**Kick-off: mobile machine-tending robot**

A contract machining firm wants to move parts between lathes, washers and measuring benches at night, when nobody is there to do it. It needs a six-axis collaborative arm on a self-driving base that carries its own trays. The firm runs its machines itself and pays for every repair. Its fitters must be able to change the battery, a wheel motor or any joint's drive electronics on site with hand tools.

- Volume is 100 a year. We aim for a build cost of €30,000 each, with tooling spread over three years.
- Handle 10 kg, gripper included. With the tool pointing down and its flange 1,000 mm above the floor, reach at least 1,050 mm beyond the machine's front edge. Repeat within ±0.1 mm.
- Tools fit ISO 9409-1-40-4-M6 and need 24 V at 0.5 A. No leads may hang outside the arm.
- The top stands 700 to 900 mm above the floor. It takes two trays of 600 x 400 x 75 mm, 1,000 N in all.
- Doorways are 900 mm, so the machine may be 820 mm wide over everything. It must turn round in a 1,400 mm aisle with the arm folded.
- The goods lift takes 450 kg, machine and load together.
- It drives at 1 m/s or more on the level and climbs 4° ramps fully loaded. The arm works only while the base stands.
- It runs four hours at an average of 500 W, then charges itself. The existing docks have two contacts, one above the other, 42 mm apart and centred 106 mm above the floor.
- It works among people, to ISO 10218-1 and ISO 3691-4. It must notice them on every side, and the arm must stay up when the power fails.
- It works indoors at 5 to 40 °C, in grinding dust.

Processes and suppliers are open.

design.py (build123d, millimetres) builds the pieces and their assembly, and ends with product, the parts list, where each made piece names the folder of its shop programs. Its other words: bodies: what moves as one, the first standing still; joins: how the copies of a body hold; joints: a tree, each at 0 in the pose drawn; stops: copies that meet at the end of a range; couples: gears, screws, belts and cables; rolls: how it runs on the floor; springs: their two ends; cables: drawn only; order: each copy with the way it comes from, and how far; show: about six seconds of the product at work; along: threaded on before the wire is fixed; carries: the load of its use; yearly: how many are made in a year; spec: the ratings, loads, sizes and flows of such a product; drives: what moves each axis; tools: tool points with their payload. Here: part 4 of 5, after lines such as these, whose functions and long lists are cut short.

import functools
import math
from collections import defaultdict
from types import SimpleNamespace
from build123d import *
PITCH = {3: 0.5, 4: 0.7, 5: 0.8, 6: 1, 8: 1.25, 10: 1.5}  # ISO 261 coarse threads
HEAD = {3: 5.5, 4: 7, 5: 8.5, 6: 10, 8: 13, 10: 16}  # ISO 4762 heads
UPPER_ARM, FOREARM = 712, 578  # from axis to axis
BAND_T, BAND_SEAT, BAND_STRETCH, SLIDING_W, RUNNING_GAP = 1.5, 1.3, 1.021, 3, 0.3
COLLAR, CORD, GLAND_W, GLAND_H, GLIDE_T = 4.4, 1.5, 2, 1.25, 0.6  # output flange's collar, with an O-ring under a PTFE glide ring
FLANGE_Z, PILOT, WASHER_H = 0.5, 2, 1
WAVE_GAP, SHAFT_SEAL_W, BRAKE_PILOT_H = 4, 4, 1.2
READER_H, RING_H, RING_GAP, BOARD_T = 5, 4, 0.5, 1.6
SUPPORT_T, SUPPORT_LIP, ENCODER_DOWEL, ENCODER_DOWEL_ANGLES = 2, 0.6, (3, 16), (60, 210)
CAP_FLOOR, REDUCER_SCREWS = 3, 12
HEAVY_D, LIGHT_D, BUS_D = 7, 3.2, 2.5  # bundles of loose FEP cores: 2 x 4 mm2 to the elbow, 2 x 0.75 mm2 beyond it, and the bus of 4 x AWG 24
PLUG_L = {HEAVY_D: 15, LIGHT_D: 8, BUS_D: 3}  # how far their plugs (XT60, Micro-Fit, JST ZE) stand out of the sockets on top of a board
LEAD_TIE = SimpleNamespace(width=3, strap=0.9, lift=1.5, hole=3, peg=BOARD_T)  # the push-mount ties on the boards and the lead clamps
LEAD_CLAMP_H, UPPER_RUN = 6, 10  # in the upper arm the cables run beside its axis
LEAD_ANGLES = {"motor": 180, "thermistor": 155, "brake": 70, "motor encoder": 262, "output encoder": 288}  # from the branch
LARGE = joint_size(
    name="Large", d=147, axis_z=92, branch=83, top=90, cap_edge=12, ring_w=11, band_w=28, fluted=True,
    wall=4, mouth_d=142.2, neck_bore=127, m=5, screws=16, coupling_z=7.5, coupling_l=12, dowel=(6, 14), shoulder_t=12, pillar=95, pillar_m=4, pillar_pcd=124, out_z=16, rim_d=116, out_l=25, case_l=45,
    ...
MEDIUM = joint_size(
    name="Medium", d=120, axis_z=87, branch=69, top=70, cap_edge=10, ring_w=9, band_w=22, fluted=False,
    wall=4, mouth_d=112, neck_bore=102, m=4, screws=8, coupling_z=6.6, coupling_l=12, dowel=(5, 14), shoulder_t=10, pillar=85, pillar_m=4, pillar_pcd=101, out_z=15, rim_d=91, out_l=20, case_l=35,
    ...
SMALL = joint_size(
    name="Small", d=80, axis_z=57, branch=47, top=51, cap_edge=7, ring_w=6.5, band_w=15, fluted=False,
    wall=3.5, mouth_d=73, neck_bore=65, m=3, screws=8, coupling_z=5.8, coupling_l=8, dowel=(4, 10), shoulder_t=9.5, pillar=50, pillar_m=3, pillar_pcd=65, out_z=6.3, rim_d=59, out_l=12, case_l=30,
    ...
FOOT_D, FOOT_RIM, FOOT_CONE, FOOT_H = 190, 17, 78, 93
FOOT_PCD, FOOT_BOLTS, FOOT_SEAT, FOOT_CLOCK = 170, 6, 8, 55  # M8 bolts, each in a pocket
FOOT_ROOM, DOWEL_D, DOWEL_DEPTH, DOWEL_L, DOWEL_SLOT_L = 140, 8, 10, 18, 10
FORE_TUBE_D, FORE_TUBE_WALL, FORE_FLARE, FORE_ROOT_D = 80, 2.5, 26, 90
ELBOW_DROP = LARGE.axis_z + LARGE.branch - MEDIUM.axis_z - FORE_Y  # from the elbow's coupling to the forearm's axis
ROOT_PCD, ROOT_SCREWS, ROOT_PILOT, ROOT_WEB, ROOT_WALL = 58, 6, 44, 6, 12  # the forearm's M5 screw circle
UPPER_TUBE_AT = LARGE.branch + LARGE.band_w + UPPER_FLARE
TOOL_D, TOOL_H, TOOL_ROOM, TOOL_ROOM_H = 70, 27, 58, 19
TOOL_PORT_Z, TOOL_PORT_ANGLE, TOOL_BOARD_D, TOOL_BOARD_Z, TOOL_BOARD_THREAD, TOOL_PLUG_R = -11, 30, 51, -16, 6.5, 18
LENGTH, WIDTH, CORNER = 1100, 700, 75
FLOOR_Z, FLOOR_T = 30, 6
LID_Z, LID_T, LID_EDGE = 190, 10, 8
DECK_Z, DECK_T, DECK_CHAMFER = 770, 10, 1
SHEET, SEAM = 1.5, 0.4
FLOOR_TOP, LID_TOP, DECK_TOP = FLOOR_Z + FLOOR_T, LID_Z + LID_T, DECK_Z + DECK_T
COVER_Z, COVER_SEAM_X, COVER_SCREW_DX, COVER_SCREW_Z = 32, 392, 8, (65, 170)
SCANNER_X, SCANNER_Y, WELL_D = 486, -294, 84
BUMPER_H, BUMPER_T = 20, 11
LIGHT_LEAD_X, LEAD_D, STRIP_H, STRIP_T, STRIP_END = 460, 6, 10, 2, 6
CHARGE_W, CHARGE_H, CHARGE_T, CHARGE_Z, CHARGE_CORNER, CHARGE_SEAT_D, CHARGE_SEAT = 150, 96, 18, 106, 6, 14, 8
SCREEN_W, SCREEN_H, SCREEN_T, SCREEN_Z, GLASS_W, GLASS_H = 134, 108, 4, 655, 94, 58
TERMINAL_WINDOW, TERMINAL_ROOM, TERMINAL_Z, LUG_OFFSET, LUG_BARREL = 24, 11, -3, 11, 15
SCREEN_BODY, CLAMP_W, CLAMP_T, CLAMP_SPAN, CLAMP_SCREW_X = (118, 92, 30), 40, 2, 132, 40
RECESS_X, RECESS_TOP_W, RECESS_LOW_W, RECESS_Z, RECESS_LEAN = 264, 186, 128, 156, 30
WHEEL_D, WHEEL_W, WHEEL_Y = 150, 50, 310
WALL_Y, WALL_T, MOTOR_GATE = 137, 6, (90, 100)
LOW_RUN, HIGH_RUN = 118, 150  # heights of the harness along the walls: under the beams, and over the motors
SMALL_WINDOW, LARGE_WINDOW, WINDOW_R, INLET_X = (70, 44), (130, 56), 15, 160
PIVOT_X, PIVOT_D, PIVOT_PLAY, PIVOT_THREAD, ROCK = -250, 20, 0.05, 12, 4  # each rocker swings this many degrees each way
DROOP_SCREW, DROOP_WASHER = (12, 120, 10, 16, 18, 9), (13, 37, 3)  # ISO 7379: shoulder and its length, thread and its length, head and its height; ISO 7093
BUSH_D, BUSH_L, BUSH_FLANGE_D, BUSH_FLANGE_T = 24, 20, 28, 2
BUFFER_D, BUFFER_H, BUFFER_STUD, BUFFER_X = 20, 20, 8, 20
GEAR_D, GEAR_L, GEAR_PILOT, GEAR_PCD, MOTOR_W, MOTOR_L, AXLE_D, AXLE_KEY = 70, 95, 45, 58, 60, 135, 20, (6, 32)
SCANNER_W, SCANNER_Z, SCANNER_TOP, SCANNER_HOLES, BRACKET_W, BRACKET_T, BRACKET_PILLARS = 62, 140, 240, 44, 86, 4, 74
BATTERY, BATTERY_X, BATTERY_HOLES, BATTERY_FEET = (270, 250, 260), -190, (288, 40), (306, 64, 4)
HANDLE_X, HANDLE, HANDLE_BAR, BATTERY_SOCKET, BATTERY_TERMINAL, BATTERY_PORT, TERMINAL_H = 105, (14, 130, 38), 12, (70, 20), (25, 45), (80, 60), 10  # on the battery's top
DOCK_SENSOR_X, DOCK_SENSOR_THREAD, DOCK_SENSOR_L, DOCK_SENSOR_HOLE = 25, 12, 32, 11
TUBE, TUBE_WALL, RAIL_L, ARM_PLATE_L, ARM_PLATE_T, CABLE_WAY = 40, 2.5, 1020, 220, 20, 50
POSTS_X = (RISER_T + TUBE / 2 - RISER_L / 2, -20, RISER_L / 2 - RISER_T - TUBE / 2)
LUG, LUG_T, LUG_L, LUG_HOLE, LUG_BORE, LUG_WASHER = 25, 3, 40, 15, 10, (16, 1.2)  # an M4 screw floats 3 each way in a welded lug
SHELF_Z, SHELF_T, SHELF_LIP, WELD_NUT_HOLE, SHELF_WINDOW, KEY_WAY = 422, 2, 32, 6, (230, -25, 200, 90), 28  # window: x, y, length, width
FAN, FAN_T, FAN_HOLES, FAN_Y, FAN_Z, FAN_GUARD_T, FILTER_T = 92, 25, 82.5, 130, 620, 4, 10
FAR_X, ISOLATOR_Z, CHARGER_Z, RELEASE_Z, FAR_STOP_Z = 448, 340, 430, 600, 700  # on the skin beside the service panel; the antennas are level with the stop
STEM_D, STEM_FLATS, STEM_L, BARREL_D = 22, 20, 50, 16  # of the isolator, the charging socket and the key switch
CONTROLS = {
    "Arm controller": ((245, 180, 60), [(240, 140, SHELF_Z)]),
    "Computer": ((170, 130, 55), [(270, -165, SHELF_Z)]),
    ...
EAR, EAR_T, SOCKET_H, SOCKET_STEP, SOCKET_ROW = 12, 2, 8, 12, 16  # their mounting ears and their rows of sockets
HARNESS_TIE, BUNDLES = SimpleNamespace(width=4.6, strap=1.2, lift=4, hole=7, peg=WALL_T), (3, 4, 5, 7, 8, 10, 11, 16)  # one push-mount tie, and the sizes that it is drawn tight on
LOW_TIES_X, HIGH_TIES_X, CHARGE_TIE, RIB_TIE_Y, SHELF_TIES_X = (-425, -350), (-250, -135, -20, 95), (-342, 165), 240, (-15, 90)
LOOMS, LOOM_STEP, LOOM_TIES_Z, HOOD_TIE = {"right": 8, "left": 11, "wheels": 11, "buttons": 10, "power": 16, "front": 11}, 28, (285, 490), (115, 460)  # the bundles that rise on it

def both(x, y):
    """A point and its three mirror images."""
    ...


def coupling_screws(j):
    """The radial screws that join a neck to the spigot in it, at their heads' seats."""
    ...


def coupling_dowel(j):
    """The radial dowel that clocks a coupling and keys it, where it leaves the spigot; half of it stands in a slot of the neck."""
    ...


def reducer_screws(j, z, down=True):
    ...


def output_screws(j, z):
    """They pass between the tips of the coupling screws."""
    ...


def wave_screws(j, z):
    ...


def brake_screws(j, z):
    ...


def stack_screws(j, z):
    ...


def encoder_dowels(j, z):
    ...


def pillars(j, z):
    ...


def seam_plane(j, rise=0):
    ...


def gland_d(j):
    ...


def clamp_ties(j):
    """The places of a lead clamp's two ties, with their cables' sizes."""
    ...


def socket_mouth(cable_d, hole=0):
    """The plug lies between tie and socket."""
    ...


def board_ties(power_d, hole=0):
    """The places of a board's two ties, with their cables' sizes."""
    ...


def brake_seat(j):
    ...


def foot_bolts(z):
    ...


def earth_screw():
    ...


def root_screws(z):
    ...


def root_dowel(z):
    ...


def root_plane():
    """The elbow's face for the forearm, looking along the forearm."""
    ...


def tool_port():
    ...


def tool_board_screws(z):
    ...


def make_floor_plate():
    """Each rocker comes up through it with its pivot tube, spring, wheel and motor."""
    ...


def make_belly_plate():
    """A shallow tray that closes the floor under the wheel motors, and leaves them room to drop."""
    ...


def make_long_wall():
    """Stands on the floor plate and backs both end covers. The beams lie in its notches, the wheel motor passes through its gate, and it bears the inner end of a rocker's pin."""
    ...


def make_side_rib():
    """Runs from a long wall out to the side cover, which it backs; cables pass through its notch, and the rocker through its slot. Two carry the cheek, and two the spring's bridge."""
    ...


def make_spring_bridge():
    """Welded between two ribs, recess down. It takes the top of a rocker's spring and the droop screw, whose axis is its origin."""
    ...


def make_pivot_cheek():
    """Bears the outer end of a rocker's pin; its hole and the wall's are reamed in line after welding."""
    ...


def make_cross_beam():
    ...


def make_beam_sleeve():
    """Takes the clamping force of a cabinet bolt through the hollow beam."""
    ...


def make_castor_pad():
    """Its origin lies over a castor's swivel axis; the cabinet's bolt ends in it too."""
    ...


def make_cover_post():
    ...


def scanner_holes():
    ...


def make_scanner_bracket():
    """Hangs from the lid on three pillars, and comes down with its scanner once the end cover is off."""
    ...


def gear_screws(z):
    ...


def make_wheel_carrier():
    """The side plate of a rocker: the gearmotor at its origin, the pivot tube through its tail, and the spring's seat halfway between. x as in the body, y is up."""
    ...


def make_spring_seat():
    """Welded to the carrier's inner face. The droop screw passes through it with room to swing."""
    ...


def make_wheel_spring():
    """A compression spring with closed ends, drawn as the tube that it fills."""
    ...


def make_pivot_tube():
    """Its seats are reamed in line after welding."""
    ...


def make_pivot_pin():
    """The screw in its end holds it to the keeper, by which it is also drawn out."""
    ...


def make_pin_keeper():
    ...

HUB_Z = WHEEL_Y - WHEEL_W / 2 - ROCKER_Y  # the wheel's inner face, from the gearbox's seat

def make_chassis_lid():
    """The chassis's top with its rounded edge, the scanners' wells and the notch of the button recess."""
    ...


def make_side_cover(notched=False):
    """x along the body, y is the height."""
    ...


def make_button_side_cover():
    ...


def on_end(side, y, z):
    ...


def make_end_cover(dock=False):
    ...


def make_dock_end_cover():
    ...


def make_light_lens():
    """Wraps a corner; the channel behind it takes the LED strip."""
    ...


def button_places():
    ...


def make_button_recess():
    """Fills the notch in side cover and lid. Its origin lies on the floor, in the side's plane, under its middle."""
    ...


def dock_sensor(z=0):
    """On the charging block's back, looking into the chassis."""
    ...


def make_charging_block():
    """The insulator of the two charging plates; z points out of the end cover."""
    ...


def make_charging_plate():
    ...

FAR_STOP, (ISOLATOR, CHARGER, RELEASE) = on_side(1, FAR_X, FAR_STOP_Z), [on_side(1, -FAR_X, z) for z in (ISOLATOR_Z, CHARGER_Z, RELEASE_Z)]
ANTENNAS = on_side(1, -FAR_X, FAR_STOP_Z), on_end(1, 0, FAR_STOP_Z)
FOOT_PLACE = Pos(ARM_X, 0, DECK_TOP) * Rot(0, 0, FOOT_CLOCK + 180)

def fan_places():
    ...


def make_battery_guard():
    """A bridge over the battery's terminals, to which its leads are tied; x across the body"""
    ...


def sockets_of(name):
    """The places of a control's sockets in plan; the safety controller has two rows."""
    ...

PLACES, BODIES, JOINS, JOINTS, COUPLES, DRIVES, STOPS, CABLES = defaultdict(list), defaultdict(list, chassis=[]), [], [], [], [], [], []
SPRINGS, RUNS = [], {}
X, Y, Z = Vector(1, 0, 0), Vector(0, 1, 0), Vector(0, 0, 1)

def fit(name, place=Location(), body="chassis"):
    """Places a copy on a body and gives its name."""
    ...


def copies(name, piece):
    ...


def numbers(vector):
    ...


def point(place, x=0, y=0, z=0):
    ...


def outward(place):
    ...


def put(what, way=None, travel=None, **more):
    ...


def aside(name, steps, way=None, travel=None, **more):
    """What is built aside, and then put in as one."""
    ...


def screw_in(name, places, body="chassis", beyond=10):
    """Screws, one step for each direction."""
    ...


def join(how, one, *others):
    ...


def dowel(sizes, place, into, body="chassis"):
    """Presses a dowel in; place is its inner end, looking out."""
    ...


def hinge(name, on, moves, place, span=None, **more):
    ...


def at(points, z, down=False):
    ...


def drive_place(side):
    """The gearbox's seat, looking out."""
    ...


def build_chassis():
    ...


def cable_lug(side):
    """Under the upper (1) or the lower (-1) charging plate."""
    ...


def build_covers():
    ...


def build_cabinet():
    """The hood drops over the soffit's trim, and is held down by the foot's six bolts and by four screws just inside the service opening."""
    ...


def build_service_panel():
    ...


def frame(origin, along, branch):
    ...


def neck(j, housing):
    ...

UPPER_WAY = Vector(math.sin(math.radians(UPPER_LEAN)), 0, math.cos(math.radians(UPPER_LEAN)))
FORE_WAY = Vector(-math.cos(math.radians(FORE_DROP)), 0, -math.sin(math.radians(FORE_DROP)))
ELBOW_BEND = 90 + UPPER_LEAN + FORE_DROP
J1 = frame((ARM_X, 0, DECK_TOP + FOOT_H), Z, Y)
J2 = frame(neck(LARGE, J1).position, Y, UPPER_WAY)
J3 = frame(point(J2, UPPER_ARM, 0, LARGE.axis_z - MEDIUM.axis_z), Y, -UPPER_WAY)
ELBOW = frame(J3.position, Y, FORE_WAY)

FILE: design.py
J4 = frame(point(ELBOW, FOREARM, 0, SMALL.axis_z - ELBOW_DROP), -Y, -FORE_WAY)
J5 = frame(J4.position + Y * SMALL.branch - X * SMALL.axis_z, X, -Y)
J6 = frame(J5.position - X * SMALL.branch - Z * SMALL.axis_z, Z, X)
# Each joint: its size, its housing's place and body, its output's place and body
AXES = {
    "base": (LARGE, J1, "shoulder", FOOT_PLACE * Pos(0, 0, FOOT_H), "chassis"),
    "shoulder": (LARGE, J2, "upper arm", neck(LARGE, J1), "shoulder"),
    "elbow": (MEDIUM, J3, "upper arm", ELBOW, "forearm"),
    "wrist 1": (SMALL, J4, "forearm", neck(SMALL, J5), "wrist 2 housing"),
    "wrist 2": (SMALL, J5, "wrist 2 housing", neck(SMALL, J6), "wrist 3 housing"),
    "wrist 3": (SMALL, J6, "wrist 3 housing", J6, "tool flange"),
}


def key_spigot(j, place, spigot, body):
    return dowel(j.dowel, place * coupling_dowel(j) * Pos(0, 0, -j.dowel[1] / 2), spigot, body)


def tie_up(holder, place, ties, body):
    """Presses two lead ties into a board or a lead clamp. Each is drawn tight over a wrap of silicone tape, which makes the loose cores one bundle and keeps them from turning."""
    places = [place * spot for spot, _ in ties]
    copies = [fit(f"Lead tie {d:g}", spot, body) for spot, (_, d) in zip(places, ties)]
    join("press", holder, *copies)
    return [put(holder), put(copies, outward(places[0]), 10)]

def build_joint(name):
    """The steps that build one joint: the motor in its sleeve, the reducer, the housing, the output flange, and from behind the brake, the encoders and the drive board.
    The leads under the board are plugged in and tied here, on the bench; their free ends go to the sockets on top of a neighbour's board, under its cap."""
    j, place, case, out_place, out = AXES[name]
    rotor_body, rear, brake_size = f"{name} rotor", outward(place), "Base" if name == "base" else j.name
    fixed = lambda piece, z=0: fit(f"{j.name} {piece}", place * Pos(0, 0, z), case)
    fast = lambda piece, z=0: fit(f"{j.name} {piece}", place * Pos(0, 0, z), rotor_body)
    slow = lambda piece, z=0: fit(f"{j.name} {piece}", out_place * Pos(0, 0, z), out)
    screws = lambda m, length, places, on, body: screw_in(f"Screw M{m}x{length}", [on * p for p in places], body)

    reducer, output, wave = fixed("reducer"), slow("reducer output"), fast("wave generator")
    plate, seal = fixed("seal plate"), fixed("shaft seal", j.seat_z + PILOT - SHAFT_SEAL_W)
    shaft, rotor, sleeve, stator = fast("rotor shaft"), fast("rotor"), fixed("motor sleeve"), fixed("stator")
    rear_outer, rear_inner = fixed("bearing outer ring", j.rear_z), fast("bearing inner ring", j.rear_z)
    nose_outer, nose_inner = fast("nose bearing outer ring", j.front_z), slow("nose bearing inner ring", j.front_z)
    flange, tube, clamp = slow("output flange"), slow("cable tube"), fixed("lead clamp", j.clamp_z)
    brake, disc = fit(f"{brake_size} brake", place, case), fit(f"{brake_size} brake disc", place, rotor_body)
    motor_ring, output_ring = fast("motor encoder ring", j.encoder_z + RING_GAP), slow("output encoder ring", j.encoder_z + READER_H + RING_GAP)
    support, support_outer, support_inner = fixed("support ring", j.support_z), fixed("tube bearing outer ring", j.support_z + SUPPORT_LIP), slow("tube bearing inner ring", j.support_z + SUPPORT_LIP)
    spacers = [fit(f"Spacer {j.spacer}", place * p, case) for p in stack_screws(j, j.board_z - j.spacer)]
    housing, gasket = fixed("housing"), fit(f"{j.name} cap gasket", place * seam_plane(j).location, case)
    join("glue", housing, gasket)  # self-adhesive
    join("press", plate, seal)
    join("glue", shaft, rotor, nose_outer, motor_ring)
    join("press", shaft, rear_inner)
    join("glue", sleeve, stator, rear_outer, plate)
    join("press", flange, tube)
    join("glue", tube, output_ring)
    join("glue", brake, clamp)
    join("glue", support, support_outer, *spacers)

    steps = [
        put(sleeve), put(stator, -rear, 50),
        *aside(f"{name} shaft", [put(shaft), put(rotor, rear, 70), put([rear_outer, rear_inner], rear, 40), put([nose_outer, nose_inner], -rear, 15)], -rear, 90),
        *aside(f"{name} seal plate", [put(plate), put(seal, rear, 10)], -rear, 50),
        put(wave, -rear, 20), *screws(j.wave_m, j.wave_l, wave_screws(j, j.wave_z + j.wave_m), place, rotor_body),
        put([reducer, output], -rear, 50),  # packed with grease; liquid gasket on both its faces
        put(housing, rear, 130), put(gasket, rear, 70),
        *screws(j.m, j.case_l, reducer_screws(j, j.seat_z - j.flange_t), place, case),
        *aside(f"{name} flange", [put(flange), key_spigot(j, out_place, flange, out), put(tube, rear, 20), put(slow("wave washer", j.front_z - WASHER_H), rear, 140),
                                  put(slow("O-ring", j.lap + COLLAR / 2), in_place="opened"),  # both are stretched over the collar
                                  put(slow("glide ring", j.lap + (COLLAR - GLAND_W + 0.1) / 2), in_place="opened")], -rear, 150),
        *screws(j.out_m, j.out_l, output_screws(j, FLANGE_Z), out_place, out),
        *aside(f"{name} brake", [put([brake, disc]), *aside(f"{name} lead clamp", tie_up(clamp, place * Pos(0, 0, j.clamp_z), clamp_ties(j), case), Plane(place).x_dir, 10),
                                 *[dowel(ENCODER_DOWEL, place * p, brake, case) for p in encoder_dowels(j, j.support_z + SUPPORT_T - ENCODER_DOWEL[1])]], rear, 80),
        *screws(j.brake_m, j.brake_l, brake_screws(j, brake_seat(j)), place, case),
        put(motor_ring, rear, 60), put(output_ring, rear, 60),
        put(fixed("motor encoder", j.encoder_z), rear, 60), put(fixed("output encoder", j.encoder_z + READER_H), rear, 60),
        *aside(f"{name} support", [put(support), put([support_outer, support_inner], rear, 10), put(spacers, rear, 10)], rear, 50),
        put([fit(f"{j.name} pillar", place * p, case) for p in pillars(j, j.shoulder_end)], rear, 100),
        *aside(f"{name} board", tie_up(fixed("drive board", j.board_z), place * Pos(0, 0, j.board_z + BOARD_T), board_ties(j.power_d, j.board_hole), case), rear, 50),
        *screws(3, j.stack_l, stack_screws(j, j.board_z + BOARD_T), place, case),
    ]
    on, moves = (out, case) if name in ("base", "shoulder") else (case, out)
    hinge(name, on, moves, place, [ELBOW_BEND - 165, ELBOW_BEND + 165] if name == "elbow" else [-360, 360])
    hinge(rotor_body, case, rotor_body, place)
    COUPLES.append({"follows": rotor_body, "drive": name, "ratio": -j.gear if moves == case else j.gear, "between": [wave, reducer if moves == case else output], "unit": True})
    DRIVES.append({"joint": name, "by": [stator, rotor], "rated": j.rated, "peak": j.peak, "speed": j.speed, "brake": True})
    return steps


def couple(j, place, body, band, band_z):
    """Screws a neck to the spigot in it, and stretches the band over the heads."""
    copy = fit(band, place * Pos(0, 0, band_z), body)
    return [*screw_in(f"Screw M{j.m}x{j.coupling_l}", [place * p for p in coupling_screws(j)], body), put(copy, in_place="opened")]


def sliding_ring(name):
    j, _, _, place, body = AXES[name]
    return put(fit(f"{j.name} sliding ring", place, body), outward(place), 20)


def couple_joint(name):
    j, _, _, place, body = AXES[name]
    return couple(j, place, body, "Shoulder seam ring" if name == "shoulder" else f"{j.name} seam ring", SLIDING_W)


def build_arm():
    joint = {name: build_joint(name) for name in AXES}
    steps = [put(fit("Foot", FOOT_PLACE), Z, 20), *screw_in("Screw M8x35", [FOOT_PLACE * p for p in foot_bolts(FOOT_RIM - FOOT_SEAT)]),
             *screw_in("Screw M6x10", [FOOT_PLACE * earth_screw()])]
    for name, way in (("base", Z), ("shoulder", Y)):
        steps += [sliding_ring(name), *aside(f"{name} joint", joint[name], way, 30), *couple_joint(name)]

    root, tip = neck(LARGE, J2), neck(MEDIUM, J3)
    flare, tube, end = fit("Shoulder flare", root, "upper arm"), fit("Upper tube", root * Pos(0, 0, UPPER_TUBE_AT - LARGE.branch), "upper arm"), fit("Upper tube end", tip, "upper arm")
    join("glue", tube, flare, end)  # epoxy, in a jig that sets the two dowels in one plane
    link = [put(tube), *aside("shoulder flare", [put(flare), key_spigot(LARGE, root, flare, "upper arm")], -UPPER_WAY, 30),
            *aside("upper tube end", [put(end), key_spigot(MEDIUM, tip, end, "upper arm")], UPPER_WAY, 30)]
    steps += [*aside("upper link", link, UPPER_WAY, 20), *couple(LARGE, root, "upper arm", "Large tube band", 0),
              *aside("elbow joint", joint["elbow"], UPPER_WAY, 20), *couple(MEDIUM, tip, "upper arm", "Medium tube band", 0)]

    root, tip = ELBOW * root_plane().location, neck(SMALL, J4)
    flare, tube, end = fit("Forearm flare", root, "forearm"), fit("Forearm tube", root * Pos(0, 0, FORE_FLARE), "forearm"), fit("Forearm end", tip, "forearm")
    join("glue", tube, flare, end)
    elbow = fit("Elbow", ELBOW, "forearm")
    link = [put(elbow), sliding_ring("elbow"), dowel(MEDIUM.dowel, root * root_dowel(ROOT_WEB - MEDIUM.dowel[1]), elbow, "forearm"),
            put(flare, FORE_WAY, 10), *screw_in("Screw M5x16", [root * p for p in root_screws(ROOT_WEB)], "forearm"),
            put(tube, FORE_WAY, 30), *aside("forearm end", [put(end), key_spigot(SMALL, tip, end, "forearm")], FORE_WAY, 30)]
    steps += [*aside("fore link", link, -Y, 20), *couple_joint("elbow"), *aside("wrist 1 joint", joint["wrist 1"], FORE_WAY, 20), *couple(SMALL, tip, "forearm", "Small tube band", 0)]
    for name, before, way in (("wrist 2", "wrist 1", Y), ("wrist 3", "wrist 2", -X)):
        steps += [*aside(f"{name} joint", [*joint[name], sliding_ring(before)], way, 20), *couple_joint(before)]
    port, board = J6 * tool_port(), J6 * Pos(0, 0, TOOL_BOARD_Z)
    tool = [put(fit("Tool flange", J6, "tool flange")), sliding_ring("wrist 3"), put([fit("Spacer 3", J6 * p, "tool flange") for p in tool_board_screws(-TOOL_ROOM_H)], Z, 35),
            *aside("tool board", tie_up(fit("Tool board", board, "tool flange"), board * Pos(0, 0, BOARD_T), board_ties(BUS_D), "tool flange"), Z, 35),
            *screw_in("Screw M3x10", [J6 * p for p in tool_board_screws(TOOL_BOARD_Z + BOARD_T)], "tool flange", 25),
            put(fit("Tool socket", port, "tool flange"), outward(port), 15)]
    steps += [*aside("tool", tool, -Z, 20), *couple_joint("wrist 3")]

    for j, place, case, _, _ in AXES.values():
        steps += [put(fit(f"{j.name} cap", place, case), outward(place), 80), *screw_in(f"Cover screw M{j.pillar_m}x8", [place * p for p in pillars(j, j.pillar_z + CAP_FLOOR)], case)]
    return steps


ORDER = [*build_chassis(), *build_cabinet(), *build_arm(), *build_covers(), *build_service_panel()]


# ---------------------------------------------------------------- the harness
def wire(d, colour, *corners):
    """A cable through corners, each a point of the chassis or (body, point), with bends of three diameters and a little more."""
    bodies, points = zip(*[(c[0], Vector(c[1])) if isinstance(c[0], str) else ("chassis", Vector(c)) for c in (tuple(c) for c in corners)])
    ways = [(b - a).normalized() for a, b in zip(points, points[1:])]
    through = [(bodies[0], points[0], ways[0])]
    for body, corner, before, after in zip(bodies[1:], points[1:], ways, ways[1:]):
        angle = before.get_angle(after)
        reach = d * max(3.1 * math.tan(math.radians(angle) / 2), 0.5)
        through += [(body, corner - before * reach, before), (body, corner + after * reach, after)] if angle > 0.1 else [(body, corner, after)]
    through.append((bodies[-1], points[-1], ways[-1]))
    CABLES.append({"d": d, "finish": f"{colour} rubber", "through": [[body, numbers(p), numbers(way)] for body, p, way in through]})


def wire_arm(sockets):
    """The power pair and the bus run from board to board, through every joint's cable tube. Each is loose high-flex cores that twist with the joint
    between a tie on one board and a tie on the lead clamp under the next, drawn as one cable"""
    def board_to_tube(name, side, d, toward=None):
        """The two cables lie side by side, and turn round each other to meet their sockets in the joint toward which they run."""
        j, place, case, out_place, out = AXES[name]
        y, z, start = side * (d / 2 + 0.3), j.board_z + BOARD_T + d / 2 + LEAD_TIE.lift, Plane(place).y_dir
        end, mouth = Plane(AXES[toward][1]).y_dir if toward else start, socket_mouth(j.power_d if side > 0 else BUS_D, j.board_hole)
        turn = [(case, point(place, y, 0, j.board_z / 2))] if start.dot(end) < 0 else []
        return [(case, point(place, 0, side * mouth, z)), (case, point(place, 0, y, z)), (case, point(place, 0, y, z - 3.1 * d - 6)), *turn, (out, point(out_place, z=j.out_z) + end * y)]

    def into_branch(name, side, drop=0):
        """From the branch of that joint up beside its sleeve, through the lead clamp, to the board."""
        j, place, case, _, _ = AXES[name]
        return [(case, point(place, j.lane_x, side * j.plug_y, z)) for z in (j.axis_z - drop, j.board_z)]

    for side, colour, heavy, light, socket in ((1, "red", HEAVY_D, LIGHT_D, sockets[0]), (-1, "green", BUS_D, BUS_D, sockets[1])):
        line, level = board_to_tube("base", side, heavy), DECK_Z - 90 + 12 * side
        wire(heavy, colour, *line, Vector(*tuple(line[-1][1])[:2], level), Vector(socket.X, socket.Y, level), socket)
        shoulder, elbow = into_branch("shoulder", side, UPPER_RUN), into_branch("elbow", side, UPPER_RUN)
        wire(heavy, colour, *shoulder[::-1], ("upper arm", point(J2, UPPER_ARM / 2, 0, LARGE.axis_z - UPPER_RUN + side * heavy)), *elbow)  # parts at a coupler in the upper tube
        line = board_to_tube("elbow", side, light, "wrist 1")
        wire(light, colour, *line, ("forearm", line[-1][1] - Y * (MEDIUM.out_z + ELBOW_DROP)), *into_branch("wrist 1", side))
        for name, toward, d in (("shoulder", "base", heavy), ("wrist 1", "wrist 2", light), ("wrist 2", "wrist 3", light)):
            wire(d, colour, *board_to_tube(name, side, d, toward), *into_branch(toward, side))
        z = TOOL_BOARD_Z + BOARD_T + BUS_D / 2 + LEAD_TIE.lift  # of the power pair, only the minus core goes on to the tool board
        wire(BUS_D, "black" if side > 0 else colour, *board_to_tube("wrist 3", side, BUS_D), *[("tool flange", point(J6, 0, side * y, z)) for y in (BUS_D / 2 + 0.3, socket_mouth(BUS_D))])
    wire(3, "black", *[("tool flange", point(J6 * tool_port(), z=z)) for z in (TOOL_PLUG_R - TOOL_D / 2, -9)])

    for j, place, case, _, _ in AXES.values():
        way = {lead: place * Rot(0, 0, angle) for lead, angle in LEAD_ANGLES.items()}
        corner, aslant = j.stator_d / 2 - 1.6, j.lane_r - j.stator_d / 2 + 1.6  # from the winding's corner out through the sleeve's slot
        slot = lambda y: [point(way["motor"], corner - y ** 2 / j.stator_d, y, j.rear_z - 1), point(way["motor"], j.lane_r, y, j.rear_z - 1 + aslant)]
        runs = [("motor", j.motor_d, "black", slot(0)), ("thermistor", 1.2, "white", [*slot(1.5 - j.lead_slot / 2), point(way["thermistor"], j.lane_r, 0, j.board_z - 11)])]
        for lead, d, colour, r, z in (("brake", 1.6, "red", j.brake_d / 2, j.brake_z + j.brake_h / 2), ("motor encoder", 1.5, "grey", j.reader_d / 2, j.encoder_z + READER_H / 2),
                                      ("output encoder", 1.5, "grey", j.reader_d / 2, j.encoder_z + 1.5 * READER_H)):
            runs.append((lead, d, colour, [point(way[lead], x, 0, z) for x in (r, j.lane_r)]))
        for lead, d, colour, corners in runs:
            wire(d, colour, *[(case, p) for p in (*corners, point(way[lead], j.lane_r, 0, j.board_z))])


def run(name, before=0, after=0):
    """The ends of a tied run's middle line, so far before its first tie and past its last."""
    places = RUNS[name][1]
    return [point(places[0], y=-before), point(places[-1], y=after)]


def lanes(bundle, sizes, *corners):
    """The corners of cables that lie side by side in a bundle; the first lies level with its middle line, to the left."""
    corners = [Vector(c) for c in corners]
    ways = [(b - a).normalized() for a, b in zip(corners, corners[1:])]
    left, found = Z.cross(ways[0]).normalized() if abs(ways[0].Z) < 0.9 else Y, []
    for k, d in enumerate(sizes):
        lane = [corners[0] + left.rotate(Axis((0, 0, 0), ways[0]), 360 * k / len(sizes)) * (bundle - d) / 2]
        for corner, before, after in zip(corners[1:], ways, ways[1:] + ways[-1:]):
            lane.append(lane[-1] + before * (corner - lane[-1]).dot(before + after) / before.dot(before + after))
        found.append(lane)
    return found


def wire_base():
    """Between its plugs every long cable is tied to the frame, clear of the cut edges and of the rockers."""
    taken, heights = defaultdict(int), iter(range(535, 700, 4))

    def socket(name, copy=0):
        """The next free socket of a control."""
        (_, _, height), places = CONTROLS[name]
        taken[name, copy] += 1
        return Vector(places[copy]) + Vector(*sockets_of(name)[taken[name, copy] - 1], height + SOCKET_H)

    def level(p, z):
        return Vector(*tuple(p)[:2], z)

    def abreast(p, x):
        return Vector(x, p.Y, p.Z)

    def rise(p, z):
        return [p, level(p, z)]

    def bridge(d, colour, a, b, z):
        wire(d, colour, *rise(a, z), *rise(b, z)[::-1])

    def plug_in(d, colour, unit, *corners):
        end = socket(unit)
        wire(d, colour, *corners, end + Z * 45, end)

    def up_plate(name, *cables):
        """One bundle up the harness plate. Each cable has a size, a colour, the control that it ends on, and its corners as far as the plate."""
        found = [low for low, _ in lanes(LOOMS[name], [cable[0] for cable in cables], *run(name))]
        for (d, colour, unit, corners), lane in zip(cables, found):
            high = next(heights)
            wire(d, colour, *corners, level(lane, corners[-1].Z + 40), level(lane, high), *rise(socket(unit), high)[::-1])
        return found

    def along_wall(side, sizes):
        """Under the rear beam, through the ribs' notches over the motor, and in at the window."""
        low, high = run(("low", side), 50, 15), run(("high", side), 55, INLET_X - HIGH_TIES_X[-1])
        return lanes(RUNS["low", side][0], sizes, *low, *high, high[-1] - side * Y * 50)

    def from_light(side, end, after):
        inside, past = run(("post", side, end), LIGHT_LEAD_X - COVER_SEAM_X, after)
        return [Vector(inside.X, side * WIDTH / 2, inside.Z), inside, past]

    def from_rear_light(side, lane):
        rib = run(("rib", side), 60)[0]
        return [*from_light(side, -1, 60), rib, abreast(lane[3], rib.X), *lane[3:]]

    # The battery's leads
    top = FLOOR_TOP + BATTERY[2]
    load_plus, load_minus, charge_plus, charge_minus, port = (Vector(BATTERY_X + x, y, top + TERMINAL_H) for x, y in (*both(*BATTERY_TERMINAL), BATTERY_PORT))
    enable, battery_bus = (Vector(BATTERY_X + BATTERY_SOCKET[0], side * BATTERY_SOCKET[1], top + SOCKET_H) for side in (-1, 1))
    switch, feed, under = point(ISOLATOR, z=-STEM_L), run("feed")[0], run(("shelf", 1), 35)[0]
    plus, minus = lanes(LOOMS["power"], (8, 8), under, abreast(under, SHELF_WINDOW[0]), run("fuses", 0, 60)[1])
    wire(8, "red", *rise(load_plus, feed.Z), abreast(feed, load_plus.X), feed - X * 40, Vector(switch.X - 5, feed.Y, switch.Z), switch - X * 5)
    plug_in(8, "red", "Fuse block", switch + X * 5, switch + X * 5 - Y * 100, *run("return", 60, 35), *plus)
    plug_in(8, "black", "Fuse block", *rise(load_minus, top + 45), *minus)
    inlet, over = point(CHARGER, z=-STEM_L), run("charger", 70)[0]
    wire(10, "orange", inlet, inlet - Y * 130, over, *rise(port, over.Z)[::-1])

    coil = socket("Contactor", 2)
    for side, colour in ((1, "red"), (-1, "black")):
        stud, end = point(cable_lug(side), LUG_OFFSET, 0, -LUG_BARREL), socket("Contactor", 2)
        z = stud.Z + 46 * (side < 0)
        wire(7, colour, stud, (end.X, stud.Y, stud.Z), *[(end.X, stud.Y, z)] * (side < 0), level(end, z), end)
    for side, colour, terminal in ((-1, "black", charge_minus), (1, "red", charge_plus)):
        low, z = run(("hatch", side), 38)[0], run(("charge", side))[0].Z
        wire(7, colour, *rise(socket("Contactor", 2), low.Z), *rise(low, z), (terminal.X, low.Y, z), *rise(terminal, z)[::-1])

    # The drives
    bridge(9, "red", socket("Fuse block"), socket("Contactor"), 150)
    bridge(9, "red", socket("Contactor"), socket("Contactor", 1), 172)
    up_plate("power", (9, "red", "Arm controller", rise(socket("Contactor", 1), 200)), (5, "red", "Arm controller", rise(socket("Fuse block"), 190)), (6, "red", "Converter", rise(socket("Fuse block"), 200)))
    signals = []
    for copy, (side, name) in enumerate(((-1, "right"), (1, "left"))):
        bridge(7, "red", socket("Contactor", 1), socket("Wheel driver", copy), 140 + 22 * copy)
        for d, colour, shift in ((6, "orange", 10), (5, "green", -10)):  # phases with brake, and encoder; their loops take the rocker's swing
            start = point(drive_place(side), -side * (MOTOR_W / 2 + 6), 0, 30 - GEAR_L - MOTOR_L + shift)
            end, bend = socket("Wheel driver", copy), start + X * 24
            wire(d, colour, (f"{name} carrier", start), (f"{name} carrier", bend), level(bend, 150 - shift), level(end, 150 - shift), end)
        signals += [(4, "green", "Computer", rise(socket("Wheel driver", copy), 190)), (5, "yellow", "Safety controller", rise(socket("Wheel driver", copy), 200))]
    up_plate("wheels", *signals)

    # The buttons and the contactors' coils
    power, reset, stop = ([point(Pos(RECESS_X, -WIDTH / 2) * place, z=-z) for z in (depth, depth + 15)] for place, depth in zip(button_places(), (30, 30, 44)))
    power, reset, stop = ([start, bend, Vector(bend.X, 15 - WALL_Y, bend.Z)] for start, bend in (power, reset, stop))
    up_plate("buttons", *[(4, "yellow", "Safety controller", corners) for corners in (reset, stop, rise(socket("Contactor"), 190), rise(socket("Contactor", 1), 190))])

    # The front: scanner (stop outputs with the supply, and range data), bumper and lights
    scanner, bumper = Vector(SCANNER_X, SCANNER_Y + SCANNER_W / 2, HIGH_RUN), Vector(LENGTH / 2, WALL_Y - 30, FLOOR_Z + BUMPER_H - 6)
    stops, data = ([scanner + Z * dz, Vector(scanner.X, lane[0].Y, scanner.Z + dz), *lane] for dz, lane in zip((9, 0), lanes(10, (5, 5), *run(("front", -1), 50, 60))))
    tied, inward = run(("front", 1), 50, 60), abreast(bumper, SCANNER_X + 20)
    lights = [[*corners, corners[-1] - side * Y * 220] for side in (-1, 1) for corners in [from_light(side, 1, 95)]]
    up_plate("front", (5, "yellow", "Safety controller", stops), (3, "black", "Computer", lights[0]), (5, "green", "Router", data), (3, "black", "Computer", lights[1]),
             (4, "yellow", "Safety controller", [bumper, *rise(inward, LOW_RUN), *tied]))

    # The rear on the left: light, scanner and the charging contactor's coil
    light, stops, signal, data = along_wall(1, (3, 5, 4, 5))
    stops, data = ([start, start - Y * 40, abreast(lane[0], start.X), *lane[1:]] for dz, lane in ((9, stops), (0, data)) for start in [Vector(-scanner.X, -scanner.Y, scanner.Z + dz)])
    up_plate("left", (3, "black", "Computer", from_rear_light(1, light)), (5, "yellow", "Safety controller", stops),
             (4, "yellow", "Safety controller", [*rise(coil, signal[0].Z), abreast(signal[0], coil.X), *signal[1:]]), (5, "green", "Router", data))

    # The rear on the right: dock sensor, bumper and light. The battery's bus and the power button's lead share a lane on the plate, one above and one below
    signal, edge, light, _ = along_wall(-1, (3, 4, 3, 4))
    sensor, bumper = point(on_end(-1, 0, CHARGE_Z) * dock_sensor(DOCK_SENSOR_THREAD - 1), z=DOCK_SENSOR_L), Vector(-bumper.X, -bumper.Y, bumper.Z)
    bus, switched = lanes(LOOMS["right"], (4, 4), *run(("shelf", -1), 35, 50))
    shared = up_plate("right", (3, "yellow", "Safety controller", [sensor, sensor + X * 40, abreast(signal[0], sensor.X + 40), *signal[1:]]),
                      (4, "yellow", "Safety controller", [bumper, *rise(abreast(bumper, -inward.X), edge[0].Z), abreast(edge[0], -inward.X), *edge[1:]]),
                      (3, "black", "Computer", from_rear_light(-1, light)), (4, "green", "Computer", [*rise(battery_bus, top + 55), *bus]))[-1]
    wire(4, "black", *power, level(shared, power[-1].Z + 40), level(shared, switched[-1].Z - 40), *switched[::-1], *rise(enable, top + 55)[::-1])

    # On the shelf, and from the hood
    for k, (d, colour, a, b) in enumerate(((5, "red", "Converter", "Computer"), (5, "red", "Converter", "Safety controller"), (4, "red", "Converter", "Router"), (5, "green", "Computer", "Safety controller"),
                                           (5, "green", "Computer", "Arm controller"), (5, "green", "Computer", "Router"), (3, "black", "Computer", "Speaker"), (5, "yellow", "Safety controller", "Arm controller"))):
        bridge(d, colour, socket(a), socket(b), 522 + 6 * k)
    screen = point(on_end(-1, 0, SCREEN_Z), 0, -34, -SCREEN_BODY[2])
    plug_in(5, "black", "Computer", screen, screen + X * 40, *run("screen", 40, 40))
    aerial, key = lanes(7, (3, 4), *run("key", FAR_X + POSTS_X[0], 40))
    plug_in(3, "black", "Router", point(ANTENNAS[0], z=-14), *aerial)
    plug_in(4, "yellow", "Safety controller", point(RELEASE, z=-STEM_L), level(key[0], RELEASE_Z), *key)
    fans, aerial = [point(place, 0, -FAN / 2, -SHEET - FAN_T / 2) for place in fan_places()], point(ANTENNAS[1], z=-14)
    for (d, colour, unit, corners), lane in zip(((4, "yellow", "Safety controller", [point(FAR_STOP, z=-44), *run("far stop", FAR_X - POSTS_X[2], 35)]), (3, "black", "Router", [aerial, aerial - X * 40]),
                                                 *[(3, "black", "Converter", [fan, fan - Z * 25]) for fan in fans]), lanes(8, (4, 3, 3, 3), *run("hood", 55, 30))):
        plug_in(d, colour, unit, *corners, *lane)
    return socket("Arm controller"), socket("Arm controller")


wire_arm(wire_base())


# ---------------------------------------------------------------- what each piece is
def made(folder, material, finish, **more):
    return {"folder": folder, "material": material, "finish": finish, **more}


def bought(name, material, finish, grams, **more):
    return {"bought": name, "material": material, "finish": finish, "grams": grams, **more}


def tapped(m, places, depth, pitch=None, male=False):
    """The threads that run down from these places."""
    return [{"male": male, "d": m, "pitch": pitch or PITCH[m], "from": numbers(p.position), "to": numbers(point(p, z=-depth))} for p in places]


def standoff(m, length):
    return bought(f"male-female hexagon standoff M{m} x {length} + {2 * m}, {HEAD[m]} across flats, steel", "free-cutting steel", "zinc steel", round(0.0065 * HEAD[m] ** 2 * length),
                  threads=tapped(m, [Pos(0, 0, length)], 8) + tapped(m, [Location()], 2 * m, male=True))


def brake_pieces(name, j, torque, grams):
    brake = f"spring-applied hollow brake {torque} N m, 48 V, bore {j.hub_d} with two flats, {j.brake_d} x {j.brake_h}"
    return {f"{name} brake": bought(brake, "steel, copper", "zinc steel", round(0.9 * grams), threads=tapped(3, stack_screws(j, j.encoder_z), 6)),
            f"{name} brake disc": bought(brake, "steel hub, disc with linings", "blackened steel", round(0.1 * grams))}

def joint_pieces(j, reducer_grams, reducer_torques, torque, rpm, motor_grams, brake_torque, brake_grams):
    size, name = j.name.lower(), j.name
    series, shares = ("high-torque hat", (0.5, 0.4, 0.1)) if j.hat else ("flat cup", (0.62, 0.27, 0.11))  # of the reducer's mass: case, output and wave generator
    reducer = (f"strain wave reducer, {series} unit with crossed roller bearing, size {j.frame}, {j.reducer_d} x {j.reducer_l}, {j.ratio} to 1, "
               + "{} N m at 2000 rpm, {} N m mean, {} N m peak".format(*reducer_torques))
    motor = f"frameless torque motor {j.stator_d} x {j.stack}, bore {j.rotor_bore}, 48 V, {torque} N m at {rpm} rpm, {j.amps} A peak, with thermistor"
    bearings = {"bearing": (j.bearing, "sealed, clearance C3"), "nose bearing": (j.nose, "contact seals"), "tube bearing": (j.support, "sealed")}
    encoders = {"motor": (j.ring_seat, f"magnetic ring encoder {j.ring_d}, bore {j.ring_seat:g} for bonding, incremental"),
                "output": (j.tube_seat, f"magnetic ring encoder {j.ring_d}, bore {j.tube_seat:g} for bonding, absolute 19 bit, two read heads, batteryless turn counter")}
    return {
        f"{name} housing": made(f"{size}_housing", CAST, WHITE),
        f"{name} cap": made(f"{size}_cap", "PC-ABS", "#f2f2f4 plastic"),
        f"{name} cap gasket": made(f"{size}_cap_gasket", "foam", "white rubber"),
        f"{name} output flange": made(f"{size}_output_flange", ALUMINIUM, "aluminium"),
        f"{name} cable tube": made(f"{size}_cable_tube", ALUMINIUM, "aluminium"),
        f"{name} rotor shaft": made(f"{size}_rotor_shaft", "alloy steel 42CrMo4", "steel"),
        f"{name} motor sleeve": made(f"{size}_motor_sleeve", ALUMINIUM, "aluminium"),
        f"{name} seal plate": made(f"{size}_seal_plate", ALUMINIUM, "aluminium"),
        f"{name} support ring": made(f"{size}_support_ring", ALUMINIUM, "aluminium"),
        f"{name} lead clamp": made(f"{size}_lead_clamp", "PA12", "black plastic"),
        f"{name} seam ring": made(f"{size}_seam_ring", "silicone", BLUE),
        f"{name} sliding ring": made(f"{size}_sliding_ring", "acetal (POM)", "white plastic"),
        f"{name} tube band": made(f"{size}_tube_band", "silicone", BLUE),
        f"{name} drive board": made(f"{size}_drive_board", "FR4", "green plastic"),
        f"{name} reducer": bought(reducer, "alloy steel", "grey steel", round(shares[0] * reducer_grams)),
        f"{name} reducer output": bought(reducer, "bearing steel", "bright steel", round(shares[1] * reducer_grams), threads=tapped(j.out_m, output_screws(j, j.out_z), j.out_thread)),
        f"{name} wave generator": bought(reducer, "alloy steel", "bright steel", round(shares[2] * reducer_grams)),
        f"{name} stator": bought(motor, "laminated silicon steel, potted copper", "copper", round(0.72 * motor_grams)),
        f"{name} rotor": bought(motor, "steel ring with neodymium magnets", "nickel", round(0.28 * motor_grams)),
        **{f"{name} {kind} {ring} ring": bought("thin section bearing {} x {} x {}, radial, {}".format(*sizes, build), "bearing steel", "bright steel", round(share * (sizes[1] ** 2 - sizes[0] ** 2) * sizes[2] / 230, 1))
           for kind, (sizes, build) in bearings.items() for ring, share in (("outer", 0.65), ("inner", 0.35))},
        f"{name} shaft seal": bought(f"radial lip seal {j.collar_d} x {j.seal_d} x {SHAFT_SEAL_W}, FKM", "rubber FKM", "brown rubber", round((j.seal_d ** 2 - j.collar_d ** 2) * SHAFT_SEAL_W / 900, 1)),
        f"{name} wave washer": bought(f"wave spring washer for a shaft of {j.nose[0]}, free height 2, fitted {WASHER_H}", "spring steel", "blackened steel", round(j.nose[0] / 70, 1)),
        f"{name} O-ring": {"bought": f"ORING {gland_d(j):g}x{CORD}", "material": "rubber NBR", "finish": "black rubber"},
        f"{name} glide ring": bought(f"PTFE rotary glide ring for a bore of {j.mouth_d:g}, {GLAND_W - 0.1:g} x {GLIDE_T}", "PTFE", "grey plastic", round(j.mouth_d / 130, 1), flexible=True),
        **brake_pieces(name, j, brake_torque, brake_grams),
        **{f"{name} {kind} encoder": bought(unit, "circuit board in PBT", "black plastic", j.reader_d // 3) for kind, (_, unit) in encoders.items()},
        **{f"{name} {kind} encoder ring": bought(unit, "steel, magnetic rubber", "blackened steel", round((j.ring_d ** 2 - seat ** 2) / 45)) for kind, (seat, unit) in encoders.items()},
        f"{name} pillar": standoff(j.pillar_m, j.pillar),
    }


def fasteners():
    """The standard screws, nuts and dowels, from their names; grade 12.9 if black. All get medium-strength thread locker."""
    kinds = {"Screw": ("ISO4762", "blackened steel"), "Cover screw": ("ISO4762", "stainless steel"), "Brass screw": ("ISO10642", "brass"), "Brass nut": ("ISO4032", "brass"), "Nut": ("ISO4032", "zinc steel"),
             "Dowel": ("ISO2338", "bright steel")}
    named = [(name, *name.rsplit(" ", 1)) for name in PLACES if " " in name]
    return {name: {"bought": f"{kinds[kind][0]} {size}", "finish": kinds[kind][1]} for name, kind, size in named if kind in kinds}


ALUMINIUM, CAST, STEEL, SHEET_STEEL = "aluminium 6061-T6", "aluminium A356", "mild steel S235", "steel DC01"
WHITE, GREY, BLUE, SATIN = "#f2f2f4 paint", "#8d9094 paint", "#0b2fa6 plastic", "aluminium"
CASTOR = "plate swivel castor 128 high, wheel 100 x 32, polyurethane, holes 80 x 60, 150 kg"
GEARMOTOR = "servo gear motor 48 V 400 W with encoder and brake with release lever, planetary gearbox 20 to 1, 24 N m"
SCANNER, SCREEN = "safety laser scanner 270 degrees with Ethernet range data, 24 V 4 W", "touch screen 4.3 inch, 24 V 4 W"
KEY_SWITCH = "key switch 22 mm with two flats, spring return, key out at rest, 2 NO"
POWER, RESET, STOP = "panel push button 19 mm, latching, 5 A", "panel push button 19 mm, momentary, 5 A", "emergency stop button 22 mm, 38 mm head, twist release, 2 NC"
PIECES = {
    "Floor plate": made("floor_plate", STEEL, "dark grey paint"),
    "Long wall": made("long_wall", STEEL, "dark grey paint"),
    "Cross beam": made("cross_beam", STEEL, "dark grey paint"),
    "Spring bridge": made("spring_bridge", STEEL, "dark grey paint"),
    "Pivot cheek": made("pivot_cheek", STEEL, "dark grey paint"),
    "Side rib": made("side_rib", STEEL, "dark grey paint"),
    "Beam sleeve": made("beam_sleeve", STEEL, "dark grey paint"),
    "Castor pad": made("castor_pad", STEEL, "dark grey paint"),
    "Cover post": made("cover_post", STEEL, "dark grey paint"),
    "Scanner bracket": made("scanner_bracket", STEEL, "zinc steel"),
    "Wheel carrier": made("wheel_carrier", STEEL, "dark grey paint"),
    "Spring seat": made("spring_seat", STEEL, "dark grey paint"),
    "Wheel spring": made("wheel_spring", "spring steel", "blackened steel"),
    "Pivot tube": made("pivot_tube", STEEL, "dark grey paint"),
    "Pivot pin": made("pivot_pin", "steel C45", "steel"),
    "Pin keeper": made("pin_keeper", STEEL, "zinc steel"),
    "Belly plate": made("belly_plate", SHEET_STEEL, "zinc steel"),
    "Chassis lid": made("chassis_lid", ALUMINIUM, WHITE),
    "Side cover": made("side_cover", SHEET_STEEL, WHITE),
    "Button side cover": made("button_side_cover", SHEET_STEEL, WHITE),
    "End cover": made("end_cover", SHEET_STEEL, WHITE),
    "Dock end cover": made("dock_end_cover", SHEET_STEEL, WHITE),
    "Button recess": made("button_recess", "PA12", WHITE),
    "Light lens": made("light_lens", "resin", "#2bff00 plastic"),
    "Charging block": made("charging_block", "acetal (POM)", "#2b2b2d plastic"),
    "Charging plate": made("charging_plate", "brass C360", "brass"),
    "Battery guard": made("battery_guard", SHEET_STEEL, GREY),
    "Long riser": made("long_riser", STEEL, GREY),
    "Short riser": made("short_riser", STEEL, GREY),
    "Soffit": made("soffit", STEEL, GREY),
    "Upright": made("upright", STEEL, GREY),
    "Long rail": made("long_rail", STEEL, GREY),
    "Cross rail": made("cross_rail", STEEL, GREY),
    "Arm plate": made("arm_plate", STEEL, GREY),
    "Shelf": made("shelf", SHEET_STEEL, GREY),
    "Harness plate": made("harness_plate", STEEL, GREY),
    "Cabinet skin": made("cabinet_skin", SHEET_STEEL, WHITE),
    "Skin lug": made("skin_lug", STEEL, WHITE),
    "Rail lug": made("skin_lug", STEEL, GREY),
    "Panel strip": made("panel_strip", STEEL, WHITE),
    "Panel hook": made("panel_hook", STEEL, WHITE),
    "Service panel": made("service_panel", SHEET_STEEL, WHITE),
    "Screen clamp": made("screen_clamp", SHEET_STEEL, "zinc steel"),
    "Deck": made("deck", ALUMINIUM, "#303032 paint"),
    "Foot": made("foot", ALUMINIUM, SATIN),
    "Shoulder flare": made("shoulder_flare", ALUMINIUM, SATIN),
    "Upper tube": made("upper_tube", ALUMINIUM, SATIN),
    "Upper tube end": made("upper_tube_end", ALUMINIUM, SATIN),
    "Elbow": made("elbow", CAST, WHITE),
    "Forearm flare": made("forearm_flare", ALUMINIUM, SATIN),
    "Forearm tube": made("forearm_tube", ALUMINIUM, SATIN),
    "Forearm end": made("forearm_end", ALUMINIUM, SATIN),
    "Tool flange": made("tool_flange", ALUMINIUM, SATIN),
    "Tool board": made("tool_board", "FR4", "green plastic"),
    "Shoulder seam ring": made("large_seam_ring", "silicone", "white plastic"),
    **joint_pieces(LARGE, 2930, (178, 281, 459), 3.2, 3000, 1050, 4, 560),
    **joint_pieces(MEDIUM, 1310, (87, 140, 204), 1.5, 3500, 560, 1.8, 340),
    **joint_pieces(SMALL, 650, (28, 34, 57), 0.45, 4000, 170, 0.5, 140),
    **brake_pieces("Base", LARGE, 1, 560),  # the large brake with lighter springs: J1 holds no weight, and a harder stop would slew the base
    **fasteners(),
    **{f"Lead tie {d:g}": bought(f"push-mount cable tie {LEAD_TIE.width} wide, 80 N, hole {LEAD_TIE.hole}, drawn tight on {d:g} mm", "PA6", "white plastic", round(d / 20, 1)) for d in PLUG_L},
    **{f"Harness tie {d}": bought(f"push-mount cable tie {HARNESS_TIE.width} wide, 220 N, hole {HARNESS_TIE.hole}, drawn tight on {d} mm", "PA6", "black plastic", round(0.7 + d / 40, 1)) for d in BUNDLES},
    "Washer screw M4x10": bought("socket head screw M4 x 10 with a captive washer {} x {}".format(*LUG_WASHER), "alloy steel", "zinc steel", 3.5, threads=tapped(4, [Location()], 10 - LUG_WASHER[1], male=True)),
    "Droop screw": bought("shoulder screw ISO 7379 {} x {}, M{}, 12.9".format(*DROOP_SCREW), "alloy steel", "blackened steel", 132, threads=tapped(DROOP_SCREW[2], [Pos(0, 0, -DROOP_SCREW[1])], DROOP_SCREW[3], male=True)),
    "Droop washer": bought("wide washer ISO 7093 M12, {} x {} x {}, 300 HV".format(*DROOP_WASHER), "hardened steel", "zinc steel", 22),
    "Spacer 12": bought("aluminium round spacer M3 x 12, plain, outside 6", "aluminium", "aluminium", 0.7),
    "Spacer 3": bought("aluminium round spacer M3 x 3, plain, outside 6", "aluminium", "aluminium", 0.2),
    "Tool socket": bought("circular connector M8 A, 4 pins, screw-in, 30 V, 3 A", "nickel brass", "nickel", 4, threads=tapped(8, [Location()], 9, 1, True)),
    "Scanner pillar": standoff(3, LID_Z - SCANNER_Z),
    "Weld nut": bought("hexagon weld nut DIN 929 M4", "mild steel", "steel", 1.5, threads=tapped(4, [Location()], 3.5)),
    "Cable lug": bought("angled ring cable lug M5 for 10 mm2", "copper", "tin", 5),
    "Edge guard": bought("edge protection channel for 2 mm sheet", "rubber EPDM", "black rubber", 18),
    **{f"Window guard {length}": bought(f"edge protection channel for {WALL_T} mm plate, round a window {length} x {height}", "rubber EPDM", "black rubber", round((length + height) / 13))
       for length, height in (SMALL_WINDOW, LARGE_WINDOW)},
    "Hatch guard": bought("self-adhesive edge protection angle for 10 mm plate", "rubber EPDM", "black rubber", 52),
    "Soffit trim": bought("push-on edge trim for 4 mm plate, with a sponge bulb of 15", "rubber EPDM", "black rubber", 300),
    "Grommet": bought(f"split cable entry grommet {CABLE_WAY} for cables of {HEAVY_D} and {BUS_D}", "rubber EPDM", "black rubber", 55),
    "Fan guard": bought("finger guard 92 x 92", "ABS", "black plastic", 20),
    "Fan filter": bought("fan filter cassette 92 x 92 with a washable G3 mat", "ABS", "black plastic", 35),
    "Panel pull": bought("snap-in pocket pull 90 x 30 for 1.5 mm sheet", "PA6", "black plastic", 14),
    "Antenna": bought("puck antenna 2.4 and 5 GHz, stud M19 x 1, with coaxial lead", "ASA", "black plastic", 60, threads=tapped(19, [Location()], 14, 1, True)),
    "Dock sensor": bought("coded magnetic proximity switch M8 x 1, 24 V", "stainless steel 304", "stainless steel", 12, threads=tapped(8, [Pos(0, 0, DOCK_SENSOR_L)], DOCK_SENSOR_L, 1, True)),
    "Dowel": {"bought": f"ISO2338 {DOWEL_D}x{DOWEL_L}"},
    "Castor plate": bought(CASTOR, "zinc steel", "zinc steel", 295),
    "Castor fork": bought(CASTOR, "zinc steel", "zinc steel", 304),
    "Castor wheel": bought(CASTOR, "polyurethane on nylon", "dark grey plastic", 198),
    "Gearmotor": bought(GEARMOTOR, "aluminium, steel, copper", "black paint", 3900, threads=tapped(5, gear_screws(0), 12)),
    "Gearmotor shaft": bought(GEARMOTOR, "alloy steel", "bright steel", 280, threads=tapped(8, [Pos(0, 0, HUB_Z + WHEEL_W - 9)], 19)),
    "Wheel": bought("polyurethane drive wheel 150 x 50, keyed bore 20, cast iron centre, 400 kg", "cast iron with a polyurethane tread", "black plastic", 2900),
    "Axle washer": bought("heavy washer DIN 6340 M8, 8.4 x 23 x 4", "hardened steel", "blackened steel", 11),
    "Pivot bush": bought(f"flanged sintered bronze bush {PIVOT_D} x {BUSH_D} x {BUSH_L}, flange {BUSH_FLANGE_D} x {BUSH_FLANGE_T}", "sintered bronze", "bronze", 21),
    "Buffer": bought(f"rubber buffer {BUFFER_D} x {BUFFER_H} with stud M6 x {BUFFER_STUD}", "rubber", "black rubber", 14, threads=tapped(6, [Location()], BUFFER_STUD, male=True)),
    "Bumper": bought("safety switching edge 20 x 11, self-adhesive, 24 V", "rubber EPDM", "black rubber", 190),
    "LED strip": bought("LED strip 10 wide, green, 24 V 2 W, self-adhesive", "silicone", "#2bff00 plastic", 5),
    "Scanner": bought(SCANNER, "aluminium", "#1f5fd8 paint", 230, threads=tapped(4, at(scanner_holes(), 0, True), 9)),
    "Scanner window": bought(SCANNER, "PC", "#2a2fe0 plastic", 40),
    "Power button": bought(POWER, "stainless steel 304", "stainless steel", 22, threads=tapped(19, [Location()], 16, 1, True)),
    "Power button head": bought(POWER, "PC", "#a01820 plastic", 2),
    "Reset button": bought(RESET, "stainless steel 304", "stainless steel", 22, threads=tapped(19, [Location()], 16, 1, True)),
    "Reset button head": bought(RESET, "PC", "#1878d0 plastic", 2),
    "Stop button": bought(STOP, "PA6", "black plastic", 42, threads=tapped(22, [Location()], 14, 1.5, True)),
    "Stop button head": bought(STOP, "PA6", "#d82828 plastic", 14),
    "Panel nut M19": bought("panel nut M19 x 1", "nickel brass", "nickel", 4, threads=tapped(19, [Location()], 3, 1)),
    "Panel nut M22": bought("panel nut M22 x 1.5", "nickel brass", "nickel", 8, threads=tapped(22, [Location()], 5, 1.5)),
    "Isolator": bought("battery isolator switch 60 V 100 A, shrouded terminals, 22 mm panel hole with two flats", "PA6", "red plastic", 90, threads=tapped(22, [Location()], 16, 1.5, True)),
    "Charging socket": bought("touch-proof two-pole DC socket 60 V 25 A with cap, 22 mm panel hole with two flats", "PA6", "black plastic", 45, threads=tapped(22, [Location()], 16, 1.5, True)),
    "Key switch": bought(KEY_SWITCH, "PA6", "black plastic", 45, threads=tapped(22, [Location()], 16, 1.5, True)),
    "Key switch barrel": bought(KEY_SWITCH, "nickel brass", "nickel", 30),
    "Screen": bought(SCREEN, "ABS", "#38383a plastic", 230, threads=tapped(4, at([(-CLAMP_SCREW_X, 0), (CLAMP_SCREW_X, 0)], -SCREEN_BODY[2], True), 8)),
    "Screen glass": bought(SCREEN, "glass", "#808082 paint", 11),
    "Fan": bought("axial fan 92 x 92 x 25, 24 V 3 W, 87 m3/h", "PBT", "black plastic", 95),
    "Battery": bought("lithium iron phosphate battery pack 48 V 50 Ah with two handles, 80 A fuse, protection board with CAN and enable input, thermistor, charge relay, and a fused 25 A port on which a plug-in charger wakes the board", "steel case", "#27457a paint", 30000),
    "Arm controller": bought("arm controller 48 V 25 A, 40 A peak, with soft start, brake chopper, safe stop inputs, safety-rated limits of reach and speed, a safe output, and fuses of 30 A, 1 A and 2 A", "aluminium", "dark grey paint", 2500),
    "Computer": bought("industrial computer with gyroscope, 24 V 40 W", "aluminium", "black paint", 1500),
    "Safety controller": bought("two-channel safety controller with speed monitoring, 24 V 6 W", "PC", "yellow plastic", 450),
    "Converter": bought("DC-DC converter 48 V to 24 V 240 W", "aluminium", "aluminium", 550),
    "Router": bought("wireless router with three Ethernet ports and two antenna sockets, 24 V 5 W", "aluminium", "grey paint", 220),
    "Speaker": bought("cased speaker 8 ohm 5 W", "ABS", "black plastic", 110),
    "Wheel driver": bought("servo driver 48 V 15 A, 45 A peak, with soft start, 24 V logic supply, safe stop inputs and brake output", "aluminium", "black paint", 420),
    "Contactor": bought("DC contactor 80 V 100 A, two poles, mirror contact, coil 24 V", "PA6", "grey plastic", 380),
    "Fuse block": bought("fuse block 58 V with slow fuses 40 A, 10 A and 3 A", "PA6", "black plastic", 180),
}


if __name__ == "__main__":
    assembly = Compound(children=[
        *copies("Floor plate", make_floor_plate()),  # Floor plate
        *copies("Long wall", make_long_wall()),  # Long wall
        *copies("Cross beam", make_cross_beam()),  # Cross beam
        *copies("Spring bridge", make_spring_bridge()),  # Spring bridge
        *copies("Pivot cheek", make_pivot_cheek()),  # Pivot cheek
        *copies("Side rib", make_side_rib()),  # Side rib
        *copies("Beam sleeve", make_beam_sleeve()),  # Beam sleeve
        *copies("Castor pad", make_castor_pad()),  # Castor pad
        *copies("Cover post", make_cover_post()),  # Cover post
        *copies("Scanner bracket", make_scanner_bracket()),  # Scanner bracket
        *copies("Wheel carrier", make_wheel_carrier()),  # Wheel carrier
        *copies("Spring seat", make_spring_seat()),  # Spring seat
        *copies("Wheel spring", make_wheel_spring()),  # Wheel spring
        *copies("Pivot tube", make_pivot_tube()),  # Pivot tube
        *copies("Pivot pin", make_pivot_pin()),  # Pivot pin
        *copies("Pin keeper", make_pin_keeper()),  # Pin keeper
        *copies("Belly plate", make_belly_plate()),  # Belly plate
        *copies("Chassis lid", make_chassis_lid()),  # Chassis lid
        *copies("Side cover", make_side_cover()),  # Side cover
        *copies("Button side cover", make_button_side_cover()),  # Button side cover
        *copies("End cover", make_end_cover()),  # End cover
        *copies("Dock end cover", make_dock_end_cover()),  # Dock end cover
        *copies("Button recess", make_button_recess()),  # Button recess
        *copies("Light lens", make_light_lens()),  # Light lens
        *copies("Charging block", make_charging_block()),  # Charging block
        *copies("Charging plate", make_charging_plate()),  # Charging plate
        *copies("Battery guard", make_battery_guard()),  # Battery guard
